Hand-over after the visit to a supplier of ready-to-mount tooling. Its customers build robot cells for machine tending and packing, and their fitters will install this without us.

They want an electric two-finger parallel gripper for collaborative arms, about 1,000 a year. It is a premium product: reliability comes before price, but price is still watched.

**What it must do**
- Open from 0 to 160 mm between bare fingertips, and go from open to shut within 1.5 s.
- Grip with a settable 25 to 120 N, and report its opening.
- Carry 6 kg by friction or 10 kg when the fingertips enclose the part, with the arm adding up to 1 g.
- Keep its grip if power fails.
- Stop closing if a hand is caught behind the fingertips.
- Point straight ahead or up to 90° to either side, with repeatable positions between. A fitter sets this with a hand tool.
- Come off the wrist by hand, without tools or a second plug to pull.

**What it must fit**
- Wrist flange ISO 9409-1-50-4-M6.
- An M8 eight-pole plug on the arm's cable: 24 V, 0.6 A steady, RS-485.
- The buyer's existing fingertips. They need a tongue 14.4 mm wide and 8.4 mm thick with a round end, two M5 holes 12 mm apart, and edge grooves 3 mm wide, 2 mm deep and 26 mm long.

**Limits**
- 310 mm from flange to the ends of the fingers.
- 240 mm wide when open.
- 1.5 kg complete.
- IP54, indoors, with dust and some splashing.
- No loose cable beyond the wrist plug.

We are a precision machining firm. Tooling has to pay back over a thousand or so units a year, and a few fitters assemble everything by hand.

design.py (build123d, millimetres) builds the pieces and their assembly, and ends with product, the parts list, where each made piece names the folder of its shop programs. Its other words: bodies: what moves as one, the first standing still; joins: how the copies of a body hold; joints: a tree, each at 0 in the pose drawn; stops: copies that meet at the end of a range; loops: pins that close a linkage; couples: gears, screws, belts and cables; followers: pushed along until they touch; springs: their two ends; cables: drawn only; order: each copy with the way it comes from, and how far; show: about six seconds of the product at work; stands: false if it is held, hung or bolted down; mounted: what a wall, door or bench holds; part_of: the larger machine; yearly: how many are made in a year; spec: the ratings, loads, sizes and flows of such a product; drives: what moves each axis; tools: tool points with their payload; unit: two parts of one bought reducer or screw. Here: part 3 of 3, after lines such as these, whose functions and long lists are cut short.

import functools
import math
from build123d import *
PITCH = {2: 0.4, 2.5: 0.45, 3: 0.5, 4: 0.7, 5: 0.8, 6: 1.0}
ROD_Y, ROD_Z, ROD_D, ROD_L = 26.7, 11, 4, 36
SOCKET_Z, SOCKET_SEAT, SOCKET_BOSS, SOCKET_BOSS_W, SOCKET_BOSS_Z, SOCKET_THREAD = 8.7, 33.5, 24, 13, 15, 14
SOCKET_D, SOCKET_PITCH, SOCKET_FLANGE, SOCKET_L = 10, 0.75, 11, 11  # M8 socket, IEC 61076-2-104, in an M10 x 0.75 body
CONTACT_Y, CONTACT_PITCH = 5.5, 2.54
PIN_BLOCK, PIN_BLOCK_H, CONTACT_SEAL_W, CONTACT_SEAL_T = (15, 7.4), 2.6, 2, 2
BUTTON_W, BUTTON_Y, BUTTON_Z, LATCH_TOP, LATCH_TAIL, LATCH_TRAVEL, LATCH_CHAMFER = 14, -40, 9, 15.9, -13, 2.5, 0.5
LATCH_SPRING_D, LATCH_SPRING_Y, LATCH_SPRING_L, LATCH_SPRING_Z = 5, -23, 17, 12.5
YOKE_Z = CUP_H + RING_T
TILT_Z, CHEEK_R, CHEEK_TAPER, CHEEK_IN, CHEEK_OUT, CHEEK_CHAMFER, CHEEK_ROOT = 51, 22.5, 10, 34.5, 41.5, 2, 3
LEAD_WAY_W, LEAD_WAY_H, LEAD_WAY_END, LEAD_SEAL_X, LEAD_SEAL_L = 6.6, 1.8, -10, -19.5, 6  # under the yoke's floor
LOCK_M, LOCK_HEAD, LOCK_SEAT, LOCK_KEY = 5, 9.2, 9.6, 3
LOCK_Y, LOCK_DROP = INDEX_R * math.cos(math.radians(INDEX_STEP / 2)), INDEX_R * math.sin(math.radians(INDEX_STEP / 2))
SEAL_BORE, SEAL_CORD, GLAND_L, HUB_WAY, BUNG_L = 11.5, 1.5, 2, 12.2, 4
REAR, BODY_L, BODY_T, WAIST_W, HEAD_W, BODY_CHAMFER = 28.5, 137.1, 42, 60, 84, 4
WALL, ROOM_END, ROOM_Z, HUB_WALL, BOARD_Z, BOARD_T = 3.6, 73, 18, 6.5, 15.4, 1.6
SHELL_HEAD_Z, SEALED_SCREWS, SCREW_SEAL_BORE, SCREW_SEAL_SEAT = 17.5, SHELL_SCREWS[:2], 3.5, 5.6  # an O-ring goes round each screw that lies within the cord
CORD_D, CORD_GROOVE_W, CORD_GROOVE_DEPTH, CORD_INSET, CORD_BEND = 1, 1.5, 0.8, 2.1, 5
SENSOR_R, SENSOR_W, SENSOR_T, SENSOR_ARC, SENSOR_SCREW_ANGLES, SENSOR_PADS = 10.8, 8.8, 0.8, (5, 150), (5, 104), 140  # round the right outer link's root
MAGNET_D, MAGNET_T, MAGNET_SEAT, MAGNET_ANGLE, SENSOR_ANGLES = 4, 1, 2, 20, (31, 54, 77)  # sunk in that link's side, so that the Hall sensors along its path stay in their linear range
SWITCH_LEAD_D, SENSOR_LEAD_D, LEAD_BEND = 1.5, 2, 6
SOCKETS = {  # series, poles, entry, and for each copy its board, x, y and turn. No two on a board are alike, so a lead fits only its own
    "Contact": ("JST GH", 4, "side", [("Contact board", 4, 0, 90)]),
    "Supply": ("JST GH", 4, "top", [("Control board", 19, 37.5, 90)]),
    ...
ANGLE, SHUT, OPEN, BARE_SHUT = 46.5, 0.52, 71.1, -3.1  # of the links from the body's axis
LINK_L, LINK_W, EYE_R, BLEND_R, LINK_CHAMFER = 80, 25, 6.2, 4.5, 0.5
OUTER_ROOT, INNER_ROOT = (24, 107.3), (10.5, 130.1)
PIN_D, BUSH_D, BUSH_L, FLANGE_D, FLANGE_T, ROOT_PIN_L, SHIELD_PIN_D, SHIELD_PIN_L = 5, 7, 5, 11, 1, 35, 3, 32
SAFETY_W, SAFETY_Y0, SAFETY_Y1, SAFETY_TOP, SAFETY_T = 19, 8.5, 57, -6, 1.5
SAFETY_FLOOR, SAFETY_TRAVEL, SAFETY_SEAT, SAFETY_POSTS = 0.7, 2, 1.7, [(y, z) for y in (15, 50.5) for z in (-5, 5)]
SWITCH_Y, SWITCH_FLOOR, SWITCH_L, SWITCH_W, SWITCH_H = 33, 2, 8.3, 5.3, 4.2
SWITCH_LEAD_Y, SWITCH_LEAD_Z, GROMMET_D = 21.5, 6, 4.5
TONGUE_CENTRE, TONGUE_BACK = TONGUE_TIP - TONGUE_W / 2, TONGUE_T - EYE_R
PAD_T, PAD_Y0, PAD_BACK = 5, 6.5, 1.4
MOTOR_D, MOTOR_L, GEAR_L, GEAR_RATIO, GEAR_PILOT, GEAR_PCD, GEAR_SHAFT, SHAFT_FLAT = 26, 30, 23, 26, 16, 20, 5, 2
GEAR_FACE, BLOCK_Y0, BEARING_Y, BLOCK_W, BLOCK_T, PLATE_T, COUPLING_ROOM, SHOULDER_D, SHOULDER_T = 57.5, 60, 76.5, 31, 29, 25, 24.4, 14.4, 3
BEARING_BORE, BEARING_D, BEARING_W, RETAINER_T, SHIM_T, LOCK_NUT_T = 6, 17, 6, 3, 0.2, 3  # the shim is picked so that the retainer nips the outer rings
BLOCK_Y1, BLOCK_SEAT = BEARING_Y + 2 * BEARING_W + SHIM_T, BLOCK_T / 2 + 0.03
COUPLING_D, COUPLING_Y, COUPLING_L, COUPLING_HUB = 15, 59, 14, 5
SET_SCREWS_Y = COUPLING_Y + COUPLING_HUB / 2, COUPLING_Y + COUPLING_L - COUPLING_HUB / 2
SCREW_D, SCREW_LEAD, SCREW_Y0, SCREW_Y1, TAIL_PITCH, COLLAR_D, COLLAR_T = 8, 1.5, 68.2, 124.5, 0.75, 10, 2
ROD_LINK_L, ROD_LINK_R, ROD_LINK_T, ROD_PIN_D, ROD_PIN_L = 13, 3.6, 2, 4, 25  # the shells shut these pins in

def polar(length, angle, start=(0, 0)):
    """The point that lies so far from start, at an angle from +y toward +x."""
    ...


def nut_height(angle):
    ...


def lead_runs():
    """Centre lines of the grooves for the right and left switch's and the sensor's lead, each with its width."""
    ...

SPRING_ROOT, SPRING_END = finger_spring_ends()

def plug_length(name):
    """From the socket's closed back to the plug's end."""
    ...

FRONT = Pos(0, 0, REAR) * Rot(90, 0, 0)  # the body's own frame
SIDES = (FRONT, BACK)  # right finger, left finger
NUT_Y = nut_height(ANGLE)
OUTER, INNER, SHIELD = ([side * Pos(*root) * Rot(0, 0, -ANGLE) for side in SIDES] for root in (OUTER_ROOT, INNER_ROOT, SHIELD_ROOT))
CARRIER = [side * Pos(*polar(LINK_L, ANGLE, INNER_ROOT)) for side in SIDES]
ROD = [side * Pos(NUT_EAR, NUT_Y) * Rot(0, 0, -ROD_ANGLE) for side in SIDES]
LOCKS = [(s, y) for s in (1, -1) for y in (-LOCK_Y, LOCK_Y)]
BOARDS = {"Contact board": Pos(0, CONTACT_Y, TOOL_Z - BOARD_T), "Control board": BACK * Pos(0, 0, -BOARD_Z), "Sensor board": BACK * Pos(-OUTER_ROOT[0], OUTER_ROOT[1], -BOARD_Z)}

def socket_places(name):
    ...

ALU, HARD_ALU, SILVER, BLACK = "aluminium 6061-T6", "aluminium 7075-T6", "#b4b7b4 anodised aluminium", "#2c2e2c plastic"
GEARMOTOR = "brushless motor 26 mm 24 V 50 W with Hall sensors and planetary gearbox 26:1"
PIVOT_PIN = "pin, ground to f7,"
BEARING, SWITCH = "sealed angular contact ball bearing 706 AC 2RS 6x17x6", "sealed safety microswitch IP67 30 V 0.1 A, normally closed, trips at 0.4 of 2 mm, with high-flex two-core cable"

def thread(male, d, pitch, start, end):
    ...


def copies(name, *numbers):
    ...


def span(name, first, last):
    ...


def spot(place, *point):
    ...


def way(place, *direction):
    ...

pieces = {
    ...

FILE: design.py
    "Gearhead output": {"bought": GEARMOTOR, "material": "steel", "finish": "steel", "grams": 20},
    "Bearing inner ring": {"bought": BEARING, "material": "bearing steel 100Cr6", "finish": "steel", "grams": 2},
    "Bearing outer ring": {"bought": BEARING, "material": "bearing steel 100Cr6", "finish": "steel", "grams": 4},
    "Coupling": {"bought": "Oldham coupling 15x14, bores 5 and 5, 1.6 N m", "material": ALU, "finish": "aluminium", "grams": 5,
                 "threads": [thread(False, 3, PITCH[3], (0, -COUPLING_D / 2, y - COUPLING_Y), (0, -GEAR_SHAFT / 2, y - COUPLING_Y)) for y in SET_SCREWS_Y]},
    "Anchor pin": {"bought": "grooved pin with neck DIN 1469 3x10", "material": "stainless steel 303", "finish": "stainless steel", "grams": 0.5},
    "Bush": {"bought": "flanged dry bush 5x7x5, PTFE-lined", "material": "bronze", "finish": "#9b9d99 steel", "grams": 1.2},
    "Lever bush": {"bought": "plain dry bush 4x5.5x10, PTFE-lined", "material": "bronze", "finish": "#9b9d99 steel", "grams": 0.8},
    "Shim": {"bought": "shim ring DIN 988 11x17x0.2", "material": "steel", "finish": "steel", "grams": 0.2},
    "Socket": {"bought": "M8 8-pin female panel socket IP67 30 V 1.5 A, potted leads, body M10x0.75", "material": "brass", "finish": "nickel", "inside": "black plastic", "grams": 4, "threads": [thread(True, SOCKET_D, SOCKET_PITCH, (0, 0, 0), (0, 0, -SOCKET_L))]},
    "Spring pins": {"bought": "sealed spring pin contact block, 4 poles, 2.54 pitch, 3 A, potted leads", "material": "PA6-GF30", "finish": "black plastic", "grams": 1},
    "Switch": {"bought": SWITCH, "material": "PA6-GF30", "finish": "black plastic", "grams": 0.5},
    "Switch plunger": {"bought": SWITCH, "material": "acetal (POM)", "finish": "white plastic", "grams": 0.02},
    **{f"{name} {half}": {"bought": f"{series} {entry + '-entry header' if half == 'socket' else 'crimp housing'}, {poles} poles", "material": "PA6-GF30", "finish": "#e6e0cc plastic", "grams": 0.2}
       for name, (series, poles, entry, _) in SOCKETS.items() for half in ("socket", "plug")},
    "Magnet": {"bought": f"MAGNET {MAGNET_D}x{MAGNET_T}"}, "Hub seal": {"bought": f"ORING {SEAL_BORE}x{SEAL_CORD}", "material": "rubber NBR"}, "Screw seal": {"bought": f"ORING {SCREW_SEAL_BORE}x{CORD_D}", "material": "rubber NBR"},
    "Grommet": {"bought": "slit silicone cable grommet for a 4.5 mm hole", "material": "silicone", "finish": "black rubber", "grams": 0.03},
    **{name: {"bought": f"silicone {kind} for an 8.3 mm bore", "material": "silicone", "finish": "black rubber", "grams": 0.25} for name, kind in (("Blind bung", "blanking plug"), ("Lead bung", "slit four-wire seal"))},
    "Lead seal": {"bought": "slit flat silicone four-wire seal 7.2x2.1x6", "material": "silicone", "finish": "black rubber", "grams": 0.1},
    "Rear cord": {"bought": "NBR sealing cord 1 mm, 70 long", "material": "rubber NBR", "finish": "black rubber", "grams": 0.1},
    "Side cord": {"bought": "NBR sealing cord 1 mm, 58 long", "material": "rubber NBR", "finish": "black rubber", "grams": 0.05},
    "Post screw": {"bought": "flange-head screw for plastics 2x5", "material": "steel", "finish": "zinc steel", "grams": 0.3, "threads": [thread(True, 2, -0.9, (0, 0, 0), (0, 0, -5))]},
    "Guard screw": {"bought": "countersunk screw for plastics 2x6", "material": "steel", "finish": "zinc steel", "grams": 0.2, "threads": [thread(True, 2, -0.9, (0, 0, -1.3), (0, 0, -6))]},
    **{name: {"bought": size} for name, size in {
        "Tool dowel": "ISO2338 3x10", "Disc dowel": "ISO2338 4x8", "Shield pin": "ISO2338 3x32", "Keeper screw": "ISO4762 M2x12", "Shaft screw": "ISO4026 M3x4", "Retainer screw": "ISO10642 M2.5x8",
        "Catch screw": "ISO10642 M2.5x6", "Pin block screw": "ISO7045 M2x4", "Board screw": "ISO7045 M2x5", "Yoke screw": "ISO10642 M4x14", "Liner screw": "TAPPING 2.2x6.5",
        "Disc screw": "ISO10642 M3x8", "Shell screw": "ISO4762 M3x25", "Gearhead screw": "ISO4762 M2x8", "Flange screw": "ISO4762 M2.5x8", "Set screw": "ISO4026 M3x3",
        "Sensor screw": "ISO7045 M2x4", "Bearing nut": "ISO4035 M6x0.75"}.items()},
    **{name: {"bought": f"hardened stainless {kind} {d}x{length}", "material": "stainless steel 420", "finish": "stainless steel", "grams": round(0.0061 * d * d * length, 1)}
       for name, kind, d, length in (("Hook rod", "dowel pin ISO 8734", ROD_D, ROD_L), ("Root pin", PIVOT_PIN, PIN_D, ROOT_PIN_L), ("Carrier pin", PIVOT_PIN, PIN_D, LINK_W), ("Drive pin", PIVOT_PIN, ROD_PIN_D, ROD_PIN_L))},
    "Cover pin": {"bought": "pin 3x24, knurled at both ends", "material": "stainless steel 303", "finish": "stainless steel", "grams": 1.3},
    "Pad screw": {"bought": "ISO4026 M5x8", "finish": "stainless steel"},
}
UP, DOWN, AFT, FORE = [0, 0, 1], [0, 0, -1], [0, 1, 0], [0, -1, 0]
# The ranges are those with pads; bare tips close further, to BARE_SHUT, where the keyway stops the nut
TURNS = sorted(360 * (NUT_Y - nut_height(a)) / SCREW_LEAD for a in (SHUT, OPEN))  # of the lead screw: open, shut
UNLOCK, GRIP, PAYLOAD, RATED_TORQUE, PEAK_TORQUE = 360 * 15, 120, 10, 0.84, 1.1  # degrees until a lock screw is out of its cheek, N at a pad, kg by form fit (6 by friction), N m at the lead screw
LOCK_NAMES = [f"lock {k + 1}" for k in range(len(LOCKS))]


def nut_force(angle):
    """By virtual work, for the full grip on both pads."""
    width, nut = (f(angle + 0.5) - f(angle - 0.5) for f in (lambda a: 2 * polar(LINK_L, a)[0], nut_height))
    return GRIP * width / nut


def put(names, start=None, travel=30, **more):
    return {"put": names if isinstance(names, list) else [names], **({"from": start, "travel": travel} if start else {}), **more}


def group(name, *steps):
    return {"group": name, "steps": list(steps)}


def hinge(name, on, place, **more):
    return {"name": name, "type": "hinge", "on": on, "moves": name, "at": spot(place), "axis": way(place, 0, 0, -1), **more}


def lead(d, finish, *points):
    return {"d": d, "finish": finish, "through": [list(p) for p in points]}


def mounted(half, board):
    """The sockets or plugs on a board."""
    return [f"{name} {half}-{k + 1}" for name, kind in SOCKETS.items() for k, place in enumerate(kind[3]) if place[0] == board]


def plug_end(name, k=0, across=0):
    """Where a lead leaves a plug, and the way into the plug."""
    place = socket_places(name)[k]
    return "base" if name == "Contact" else "housing", spot(place, across, 0, plug_length(name)), way(place, 0, 0, -1)

def grooved(k):
    """Points of a lead on the floor of its groove, from the finger slot to the motor's room."""
    run, width = lead_runs()[k]
    return [("housing", spot(FRONT, (run @ t).X, (run @ t).Y, BLOCK_SEAT + width / 2), way(FRONT, *(run % t))) for t in (0.22, 0.35, 0.5, 0.65, 0.75, 0.85, 0.95)]


def backward(point):
    return *point[:2], [-v for v in point[2]]


bodies = {
    "base": [],
    "latch": copies("Latch"),
    **{name: copies("Lock screw", k + 1) for k, name in enumerate(LOCK_NAMES)},
    "housing": [*copies("Front shell"), *copies("Rear shell"), *span("Index disc", 1, 2), *span("Disc dowel", 1, 4), *span("Hub seal", 1, 2), *span("Disc screw", 1, 8), *copies("Rear cord"), *copies("Gasket"), *span("Side cord", 1, 2),
                *span("Shell screw", 1, 5), *span("Screw seal", 1, 2), *copies("Control board"), *span("Board screw", 3, 6), *copies("Sensor board"), *span("Sensor screw", 1, 2), *copies("Motor"), *copies("Gearhead"),
                *copies("Motor flange"), *span("Gearhead screw", 1, 3), *copies("Bearing block"), *span("Bearing outer ring", 1, 2), *copies("Shim"), *copies("Retainer"), *span("Retainer screw", 1, 4), *span("Flange screw", 1, 4),
                *span("Root pin", 1, 4), *span("Shield pin", 1, 2), *mounted("socket", "Control board"), *mounted("plug", "Control board")],
    "rotor": copies("Rotor"),
    "spindle": [*copies("Lead screw"), *copies("Coupling"), *copies("Gearhead output"), *span("Bearing inner ring", 1, 2), *copies("Bearing nut"), *span("Shaft screw", 1, 2)],
    "nut": copies("Nut"),
}
joints = [
    {"name": "release", "type": "slide", "on": "base", "moves": "latch", "at": [0, BUTTON_Y, LATCH_SPRING_Z], "axis": AFT, "range": [0, LATCH_TRAVEL]},
    # The tilt is set by hand in steps of 30 degrees: all four lock screws come right out, and go back into the discs' threads that then lie behind the cheeks' holes
    {"name": "tilt", "type": "hinge", "on": "base", "moves": "housing", "at": [0, 0, TILT_Z], "axis": [1, 0, 0], "range": [-90, 90], "after": {name: UNLOCK for name in LOCK_NAMES}, "holds_by": ["Yoke-1", "Index disc-1"]},
    *[{"name": name, "type": "screw", "on": "housing", "moves": name, "at": [s * CHEEK_OUT, y, TILT_Z - LOCK_DROP], "axis": [s, 0, 0], "pitch": PITCH[LOCK_M], "range": [0, UNLOCK], "comes_out": True} for name, (s, y) in zip(LOCK_NAMES, LOCKS)],
    {"name": "spindle", "type": "hinge", "on": "housing", "moves": "spindle", "at": [0, 0, REAR + BEARING_Y + BEARING_W], "axis": UP, "range": TURNS},
    {"name": "rotor", "type": "hinge", "on": "housing", "moves": "rotor", "at": [0, 0, REAR + GEAR_FACE - GEAR_L], "axis": UP},
    {"name": "nut", "type": "slide", "on": "housing", "moves": "nut", "at": [0, 0, REAR + NUT_Y], "axis": UP, "range": [nut_height(a) - NUT_Y for a in (SHUT, OPEN)]},
]
# Screws in metal and the bearings' nut also get threadlocker, a weak one on lock and pad screws, and the blue ring a sealant
# The lead screw, the nut's keys, the springs' loops, the O-rings, and the latch's slide, lead-in and wedge are greased
joins = [
    ["Hook rod-1", "Robot half-1", "press"], ["Magnet-1", "Outer link-1", "glue"], ["Contact seal-1", "Spring pins-1", "glue"],
    ["Blind bung-1", "Tilt hub-1", "press"], ["Lead bung-1", "Tilt hub-2", "press"], ["Lead seal-1", "Yoke-1", "glue"],
    *[[pin, "Tool half-1", "press"] for pin in span("Tool dowel", 1, 2)],
    *[[f"Disc dowel-{k + 1}", f"Index disc-{k // 2 + 1}", "press"] for k in range(4)],
    *[[pin, "Front shell-1", "press"] for pin in span("Root pin", 1, 4) + span("Shield pin", 1, 2)],
    *[[socket, f"{board}-1", "solder"] for board in BOARDS for socket in mounted("socket", board)],
    *[[plug, socket, "press"] for board in BOARDS for plug, socket in zip(mounted("plug", board), mounted("socket", board))],  # a latch or friction lock holds each
]
loops, followers, springs, stops, finger_steps, switch_leads = [], [], [], [], [], []
for k, side in enumerate(("right", "left")):
    n, pair, swing = k + 1, (2 * k + 1, 2 * k + 2), [SHUT - ANGLE, OPEN - ANGLE]
    outer_bushes, inner_bushes, magnet = span("Bush", 4 * k + 1, 4 * k + 4), span("Bush", 4 * k + 9, 4 * k + 12), copies("Magnet") * (k == 0)
    safety_springs, post_screws = (span(name, 4 * k + 1, 4 * k + 4) for name in ("Safety spring", "Post screw"))
    near, far, inward, outward = way(SIDES[k], 0, 0, 1), way(SIDES[k], 0, 0, -1), way(INNER[k], -1, 0, 0), way(INNER[k], 1, 0, 0)
    bodies |= {
        f"{side} drive link": copies("Drive link", *pair) + copies("Drive pin", *pair),
        f"{side} outer link": [f"Outer link-{n}", f"Lever bush-{n}", f"Guard-{n}", *copies("Guard screw", *pair), *outer_bushes, *magnet],
        f"{side} inner link": [f"Inner link-{n}", f"Switch-{n}", f"Grommet-{n}", f"Anchor pin-{n}", f"Finger spring-{n}", *safety_springs, *inner_bushes],
        f"{side} shield": [f"Cover RH-{n}", f"Cover LH-{n}", f"Cover pin-{n}"],
        f"{side} fingertip": [f"Carrier-{n}", f"Pad-{n}", f"Pad insert-{n}", *copies("Set screw", n, n + 2), *copies("Carrier pin", n, n + 2), *copies("Pad screw", *pair)],
        f"{side} safety pad": [f"Safety pad-{n}", *post_screws],
        f"{side} plunger": [f"Switch plunger-{n}"],
    }
    joints += [
        hinge(f"{side} outer link", "housing", OUTER[k], range=swing), hinge(f"{side} inner link", "housing", INNER[k], range=swing), hinge(f"{side} shield", "housing", SHIELD[k], range=swing),
        hinge(f"{side} fingertip", f"{side} outer link", OUTER[k] * Pos(0, LINK_L), range=[-swing[1], -swing[0]]), hinge(f"{side} drive link", "nut", ROD[k]),
        *[{"name": f"{side} {name}", "type": "slide", "on": f"{side} inner link", "moves": f"{side} {name}", "at": spot(INNER[k], 0, SWITCH_Y), "axis": outward, "range": [0, SAFETY_TRAVEL]} for name in ("safety pad", "plunger")],
    ]
    loops += [{"between": [f"{side} {a}", f"{side} {b}"], "at": spot(place, 0, y), "axis": AFT}
              for a, b, place, y in (("drive link", "outer link", ROD[k], ROD_LINK_L), ("inner link", "fingertip", INNER[k], LINK_L), ("shield", "fingertip", SHIELD[k], LINK_L))]
    followers.append({"joint": f"{side} plunger", "between": [f"Switch plunger-{n}", f"Safety pad-{n}"], "toward": -1})
    springs += [{"copy": name, "from": [f"{side} inner link", spot(INNER[k], SAFETY_FLOOR, *p)], "to": [f"{side} safety pad", spot(INNER[k], SAFETY_TOP + SAFETY_T, *p)]} for name, p in zip(safety_springs, SAFETY_POSTS)]
    springs.append({"copy": f"Finger spring-{n}", "from": ["housing", spot(INNER[k], *SPRING_ROOT)], "to": [f"{side} inner link", spot(INNER[k], *SPRING_END)]})
    stops += [{"joint": f"{side} safety pad", "at": SAFETY_TRAVEL, "between": [f"Safety pad-{n}", f"Inner link-{n}"]}, {"joint": f"{side} safety pad", "at": 0, "between": [post_screws[0], f"Inner link-{n}"]}]
    joins += [
        *[[b, f"Outer link-{n}", "press"] for b in [*outer_bushes, f"Lever bush-{n}"]], *[[b, f"Inner link-{n}", "press"] for b in inner_bushes], [f"Switch-{n}", f"Inner link-{n}", "glue"], [f"Grommet-{n}", f"Inner link-{n}", "press"],
        *[[f"Cover pin-{n}", f"Cover {hand}-{n}", "press"] for hand in ("RH", "LH")], [f"Anchor pin-{n}", f"Inner link-{n}", "press"], [f"Pad-{n}", f"Pad insert-{n}", "overmould"],
        *[[pin, link, "press"] for pin in copies("Drive pin", *pair) for link in copies("Drive link", *pair)],
    ]
    bushes = lambda names: [put(b, d, t) for b, d, t in zip(names, (near, far, far, near), (8, 8, 5, 5))]
    finger_steps += [
        group(f"{side} outer link", put(f"Outer link-{n}"), *bushes(outer_bushes), put(f"Lever bush-{n}", near), *[put(m, near) for m in magnet], put(f"Guard-{n}", outward), put(copies("Guard screw", *pair), inward)),
        group(f"{side} inner link", put(f"Inner link-{n}"), *bushes(inner_bushes), put(f"Anchor pin-{n}", outward), put([f"Switch-{n}", f"Switch plunger-{n}"], inward), put(f"Grommet-{n}", outward),
              put(safety_springs, inward), put(f"Safety pad-{n}", inward), put(post_screws, outward)),
        group(f"{side} pad", put(f"Pad insert-{n}"), put(f"Pad-{n}", UP)),  # the pad comes from its mould with the insert in it
        group(f"{side} finger", put(f"Carrier-{n}"), put(f"@{side} outer link", way(OUTER[k], 0, -1, 0)), put(f"Carrier pin-{n}", near), put(f"Set screw-{n}", way(SIDES[k], -1, 0, 0), 6),
              put(f"@{side} inner link", way(INNER[k], 0, -1, 0)), put(f"Carrier pin-{n + 2}", near), put(f"Set screw-{n + 2}", way(SIDES[k], -1, 0, 0), 6),
              put(f"Finger spring-{n}", near), put(f"Cover pin-{n}", near), put(f"Cover RH-{n}", near), put(f"Cover LH-{n}", far), put(f"@{side} pad", UP, 45), put(copies("Pad screw", *pair), way(SIDES[k], 1, 0, 0))),
    ]
    # The switch's cable is gripped by its grommet and its groove; between them it bows over the cover's arm, and takes up the 4 mm by which its way is shorter open than shut
    link, s = f"{side} inner link", 1 - 2 * k
    along = lambda body, frame, at, heading: (body, spot(frame, *at[:2], s * at[2]), way(frame, *heading[:2], s * heading[2]))
    switch_leads.append(lead(SWITCH_LEAD_D, "grey rubber", along(link, INNER[k], (-0.9, SWITCH_Y - SWITCH_L / 2, 0), (0, -1, 0)), along(link, INNER[k], (-1.6, SWITCH_LEAD_Y + 2, 3.2), (0, -0.6, 0.8)),
                             along(link, INNER[k], (2, SWITCH_LEAD_Y, SWITCH_LEAD_Z), (1, 0, 0)), along(link, INNER[k], (6.2, SWITCH_LEAD_Y - 3, 8.7), (0.4, -0.8, 0.45)),
                             along(f"{side} shield", SHIELD[k], (-0.7, 13, 11), (0, -1, 0)), along("housing", SIDES[k], (13.2, 121.5, 11.3), (-0.3, -1, 0.1)),
                             *grooved(k), ("housing", spot(FRONT, s * 20, 57, 7), way(FRONT, 0, -0.5, -1)), ("housing", spot(FRONT, s * 19.5, 51.5, 2.8), DOWN), plug_end(("Switch", "Left switch")[k])))

# Supply: 24 V from the wrist, 0.6 A (3 A for 6 ms), with RS-485: M8 socket - spring pins - contact board - four wires through the left tilt hub - control board J1.
# That lead is wired pole to pole, with half a twist in the body: 1 RS-485 A blue, 2 RS-485 B white, 3 ground black, 4 24 V red.
# 3.3 V, 0.1 A: step-down converter on the control board, for controller, transceiver, Hall sensors and switches.
# Motor: 3.2 A rated and 4.2 A while a grip builds up, on the 5 A plug J2; its Hall sensors reach the commutating driver on J3. At 4.2 A and standstill
# the driver is on for 13 % of the time and draws 0.55 A; the controller lowers the current limit as the speed rises, so that the supply never gives over 0.6 A.
# The screw locks itself: there is no brake, and no current flows while a grip is held.
# Width: three linear Hall sensors on the varnished sensor board read the magnet in the right outer link; a soldered five-core cable reaches J4.
# Stop: the two sealed safety switches lie in series on J5 (right, two poles) and J6 (left, three poles). If either opens, a gate brakes the motor in the closing direction whatever the controller does; it can still open.
# Every plug lies in a sealed room. The three cables from the finger slot are bedded in silicone where their grooves pass under the gasket
CORES = ["red rubber", "black rubber", "white rubber", "blue rubber"]
cables = [
    *[lead(0.9, finish, ("base", [SOCKET_L - SOCKET_SEAT, y, SOCKET_Z], [1, 0, 0]), ("base", [-14, 1 + y, 7.8], [1, 0.3, -0.1]), ("base", [-PIN_BLOCK[0] / 2, CONTACT_Y + y, 7], [1, 0.3, 0])) for y, finish in zip((-1.5, -0.5, 0.5, 1.5), CORES)],
    *[lead(1, finish, backward(plug_end("Contact", 0, 1.2 * y)), ("base", [-8, 2.2 + y, 16.9], [-1, -0.6, 0.5]), *[("base", [LEAD_SEAL_X + x, y, YOKE_Z + LEAD_WAY_H / 2], [-1, 0, 0]) for x in (4, -4)], ("base", [-29, y, 22.8], [-1, 0, 1]),
           ("base", [-35, y, 28.8], [-1, 0, 1]), ("base", [-37.15, y, 34.5], UP), ("base", [-37.15, y, TILT_Z - 4.7], UP), ("base", [-31.6, y, TILT_Z], [1, 0, 0]),
           ("housing", [-23.5, y, TILT_Z], [1, 0, 0]), ("housing", [-17 - 1.2 * y, 2, TILT_Z + 6], UP), plug_end("Supply", 0, -1.2 * y)) for y, finish in zip((-1.58, -0.53, 0.53, 1.58), CORES)],
    *[lead(1.4, finish, ("housing", [11.6, 5.9, REAR + 15 + 1.6 * k], [1, 0.5, 0.6]), ("housing", [18.5, 10 + 1.5 * k, REAR + 21.5 + 2 * k], UP), plug_end("Phase", 0, 3 * (k - 1))) for k, finish in enumerate(CORES[:3])],
    *[lead(0.8, finish, ("housing", [-12.4, -4, REAR + 14 + k], [-1, 0, 0.6]), ("housing", [-17.5, -3.5, REAR + 22 + k], [-0.3, 0, 1]), plug_end("Hall", 0, k - 1.5)) for k, finish in enumerate([*CORES, "yellow rubber"])],
    lead(SENSOR_LEAD_D, "grey rubber", ("housing", spot(FRONT, *polar(SENSOR_R, SENSOR_PADS, OUTER_ROOT), BOARD_Z - SENSOR_T - SENSOR_LEAD_D / 2), way(FRONT, *polar(1, SENSOR_PADS + 90), 0)),
         ("housing", spot(FRONT, 24.5, 95.1, BOARD_Z - SENSOR_T - SENSOR_LEAD_D / 2), way(FRONT, -1, -0.57, 0.2)), *grooved(2), ("housing", spot(FRONT, 23.5, 60, 9), way(FRONT, 0.1, -1, -0.9)), ("housing", spot(FRONT, 22.5, 47, 1), DOWN), plug_end("Sensor")),
    *switch_leads,
]

order = [
    # The sockets are reflowed with the boards' other parts
    group("control board", put("Control board-1"), put(mounted("socket", "Control board"), AFT, 12)),
    group("contact board", put("Contact board-1"), put("Contact socket-1", UP, 12), put("Contact plug-1", [-1, 0, 0], 7)),
    group("robot half", put("Robot half-1"), put("Catch-1", UP), put(span("Catch screw", 1, 2), UP), put("Spring pins-1", UP), put(span("Pin block screw", 1, 2), UP), put("Contact seal-1", UP), put("Socket-1", [-1, 0, 0])),
    group("gear motor", put(["Motor-1", "Rotor-1", "Gearhead-1", "Gearhead output-1"]), put("Coupling-1", UP), put("Shaft screw-1", FORE), put("Motor flange-1", UP), put(span("Gearhead screw", 1, 3), UP)),
    group("spindle", put("Lead screw-1"), *[put([f"Bearing inner ring-{n}", f"Bearing outer ring-{n}"], DOWN) for n in (2, 1)], put("Bearing nut-1", DOWN)),
    *finger_steps,
    # The supply lead comes with both plugs on. Its free end is threaded through the left O-ring, disc and hub, where the slit bung closes round it, and then through the yoke's floor
    group("hub 1", put("Tilt hub-1"), put("Blind bung-1", [-1, 0, 0])), group("hub 2", put("Tilt hub-2"), put("Lead bung-1", [1, 0, 0])),
    *[group(f"disc {k + 1}", put(f"Index disc-{k + 1}"), put(span("Disc dowel", 2 * k + 1, 2 * k + 2), [s, 0, 0])) for k, s in enumerate((1, -1))],
    # The gasket is stretched over the block into its groove, and the nut is turned on
    group("mechanism", put("Bearing block-1"), put("Gasket-1", UP), put("@spindle", UP, 40), put("Shim-1", UP, 45), put("Retainer-1", UP, 45), put(span("Retainer screw", 1, 4), UP, 45),
          put("@gear motor", DOWN), put(span("Flange screw", 1, 4), DOWN, 70), put("Shaft screw-2", FORE), put("Nut-1", UP), put("@right finger", [1, 0, 0], 60), put("@left finger", [-1, 0, 0], 60),
          put(span("Drive pin", 1, 4), FORE), put(copies("Drive link", 1, 4), FORE), put(copies("Drive link", 2, 3), AFT)),
    # The mechanism is laid in with its cables in their grooves; each pin then finds one link, and a shield pin the loop of its spring
    group("body", put("Front shell-1"), put("@control board", AFT), put(span("Board screw", 3, 6), AFT), put("Sensor board-1", AFT), put(span("Sensor screw", 1, 2), AFT), put("@mechanism", AFT, 50),
          *[put(pin, AFT, 45) for pin in span("Root pin", 1, 4) + span("Shield pin", 1, 2)], put(mounted("plug", "Control board"), AFT, 35),
          put(["Rear cord-1", *span("Side cord", 1, 2), *span("Screw seal", 1, 2)], AFT), put("Rear shell-1", AFT), put(span("Shell screw", 1, 5), AFT, 40),
          *[put(names, [s, 0, 0]) for k, s in enumerate((1, -1)) for names in (f"Hub seal-{k + 1}", f"@disc {k + 1}", span("Disc screw", 4 * k + 1, 4 * k + 4), f"@hub {k + 1}")]),
    group("latch", put("Latch-1"), put("Latch spring-1", AFT)),
    group("tool half", put("Tool half-1"), put(span("Tool dowel", 1, 2), UP), put("@latch", UP), put("Blue ring-1", UP)),
    put("Yoke-1"), put("Liner-1", UP, 60), put(span("Liner screw", 1, 2), DOWN), put("@body", UP, 60), put(span("Keeper screw", 1, 2), AFT), put(span("Lock screw", 1, 2), [1, 0, 0]), put(span("Lock screw", 3, 4), [-1, 0, 0]),
    put("Lead seal-1", DOWN), put("@tool half", DOWN), put(span("Yoke screw", 1, 4), DOWN), put("@contact board", DOWN), put(span("Board screw", 1, 2), DOWN),
    put("@robot half", DOWN, aside={"Latch-1": [0, LATCH_TRAVEL, 0]}), put("Hook rod-1", [-1, 0, 0], 60),
]

product = {
    "name": "Two-finger parallel linkage gripper",
    "yearly": 1000,
    "pieces": pieces,
    "bodies": bodies,
    "joins": joins,
    "joints": joints,
    "loops": loops,
    "couples": [
        {"follows": "nut", "drive": "spindle", "ratio": -SCREW_LEAD / 360, "between": ["Nut-1", "Lead screw-1"]},
        {"follows": "rotor", "drive": "spindle", "ratio": GEAR_RATIO, "between": ["Rotor-1", "Gearhead output-1"], "unit": True},
    ],
    "followers": followers,
    "stops": [*stops, {"joint": "release", "at": LATCH_TRAVEL, "between": ["Latch-1", "Tool half-1"]}, {"joint": "release", "at": 0, "between": ["Latch-1", "Catch-1"]}],
    "springs": [*springs, {"copy": "Latch spring-1", "from": ["base", [0, LATCH_SPRING_Y + LATCH_SPRING_L, LATCH_SPRING_Z]], "to": ["latch", [0, LATCH_SPRING_Y, LATCH_SPRING_Z]]}],
    # 12.5 mNm/A through 26:1 at 81 %: 0.84 N m at 3.2 A, 1.1 at 4.2 A. The Tr8 x 1.5 turns these into 1.36 kN at the nut with a friction of 0.10 and 0.15 in turn;
    # 120 N on both pads, the finger springs and the pins' friction take 1.3 kN at the worst angle. Running free, 640 rpm closes at up to 160 mm/s.
    "drives": [{"joint": "spindle", "by": ["Motor-1", "Rotor-1"], "rated": RATED_TORQUE, "peak": PEAK_TORQUE, "speed": 3840}],
    "tools": [{"on": "Pad-1", "at": spot(CARRIER[0], -EYE_R - PAD_T, TONGUE_CENTRE), "payload_kg": PAYLOAD}],
    "cables": cables,
    "order": order,
    "show": [
        {"move": {"spindle": TURNS[0]}, "seconds": 0.8}, {"move": {"spindle": TURNS[1]}, "seconds": 1.6}, {"move": {"spindle": 0}, "seconds": 1},
        {"move": {name: UNLOCK for name in LOCK_NAMES}, "seconds": 0.5}, {"move": {"tilt": 60}, "seconds": 0.9}, {"move": {"tilt": 0}, "seconds": 0.9}, {"move": {name: 0 for name in LOCK_NAMES}, "seconds": 0.5},
    ],
    "stands": False,
    "mounted": ["Robot half-1"],
    "part_of": "collaborative robot arm",
    "spec": {
        "grams": 1320,
        "volts": 24, "watts": 14.4, "ip": 54, "mates": [["Robot half-1", "PCD 50"]],
        # What the grip on both pads asks of the nut where the leverage is least
        "work": [{"drive": "spindle", "by": "motor", "out": "nut", "travel": nut_height(OPEN) - nut_height(SHUT), "newtons": round(max(map(nut_force, range(int(OPEN))))), "rated": 1000 * RATED_TORQUE}],
        "loads": [{"on": f"Carrier-{k + 1}", "newtons": newtons, "way": toward, "at": spot(CARRIER[k], -EYE_R, TONGUE_CENTRE)}
                  for k, newtons, toward in ((0, 20 * PAYLOAD, [1, 0, 0]), (0, GRIP, [1, 0, 0]), (1, GRIP, [-1, 0, 0]), (0, 10 * PAYLOAD, AFT), (1, 10 * PAYLOAD, AFT))],
    },
}
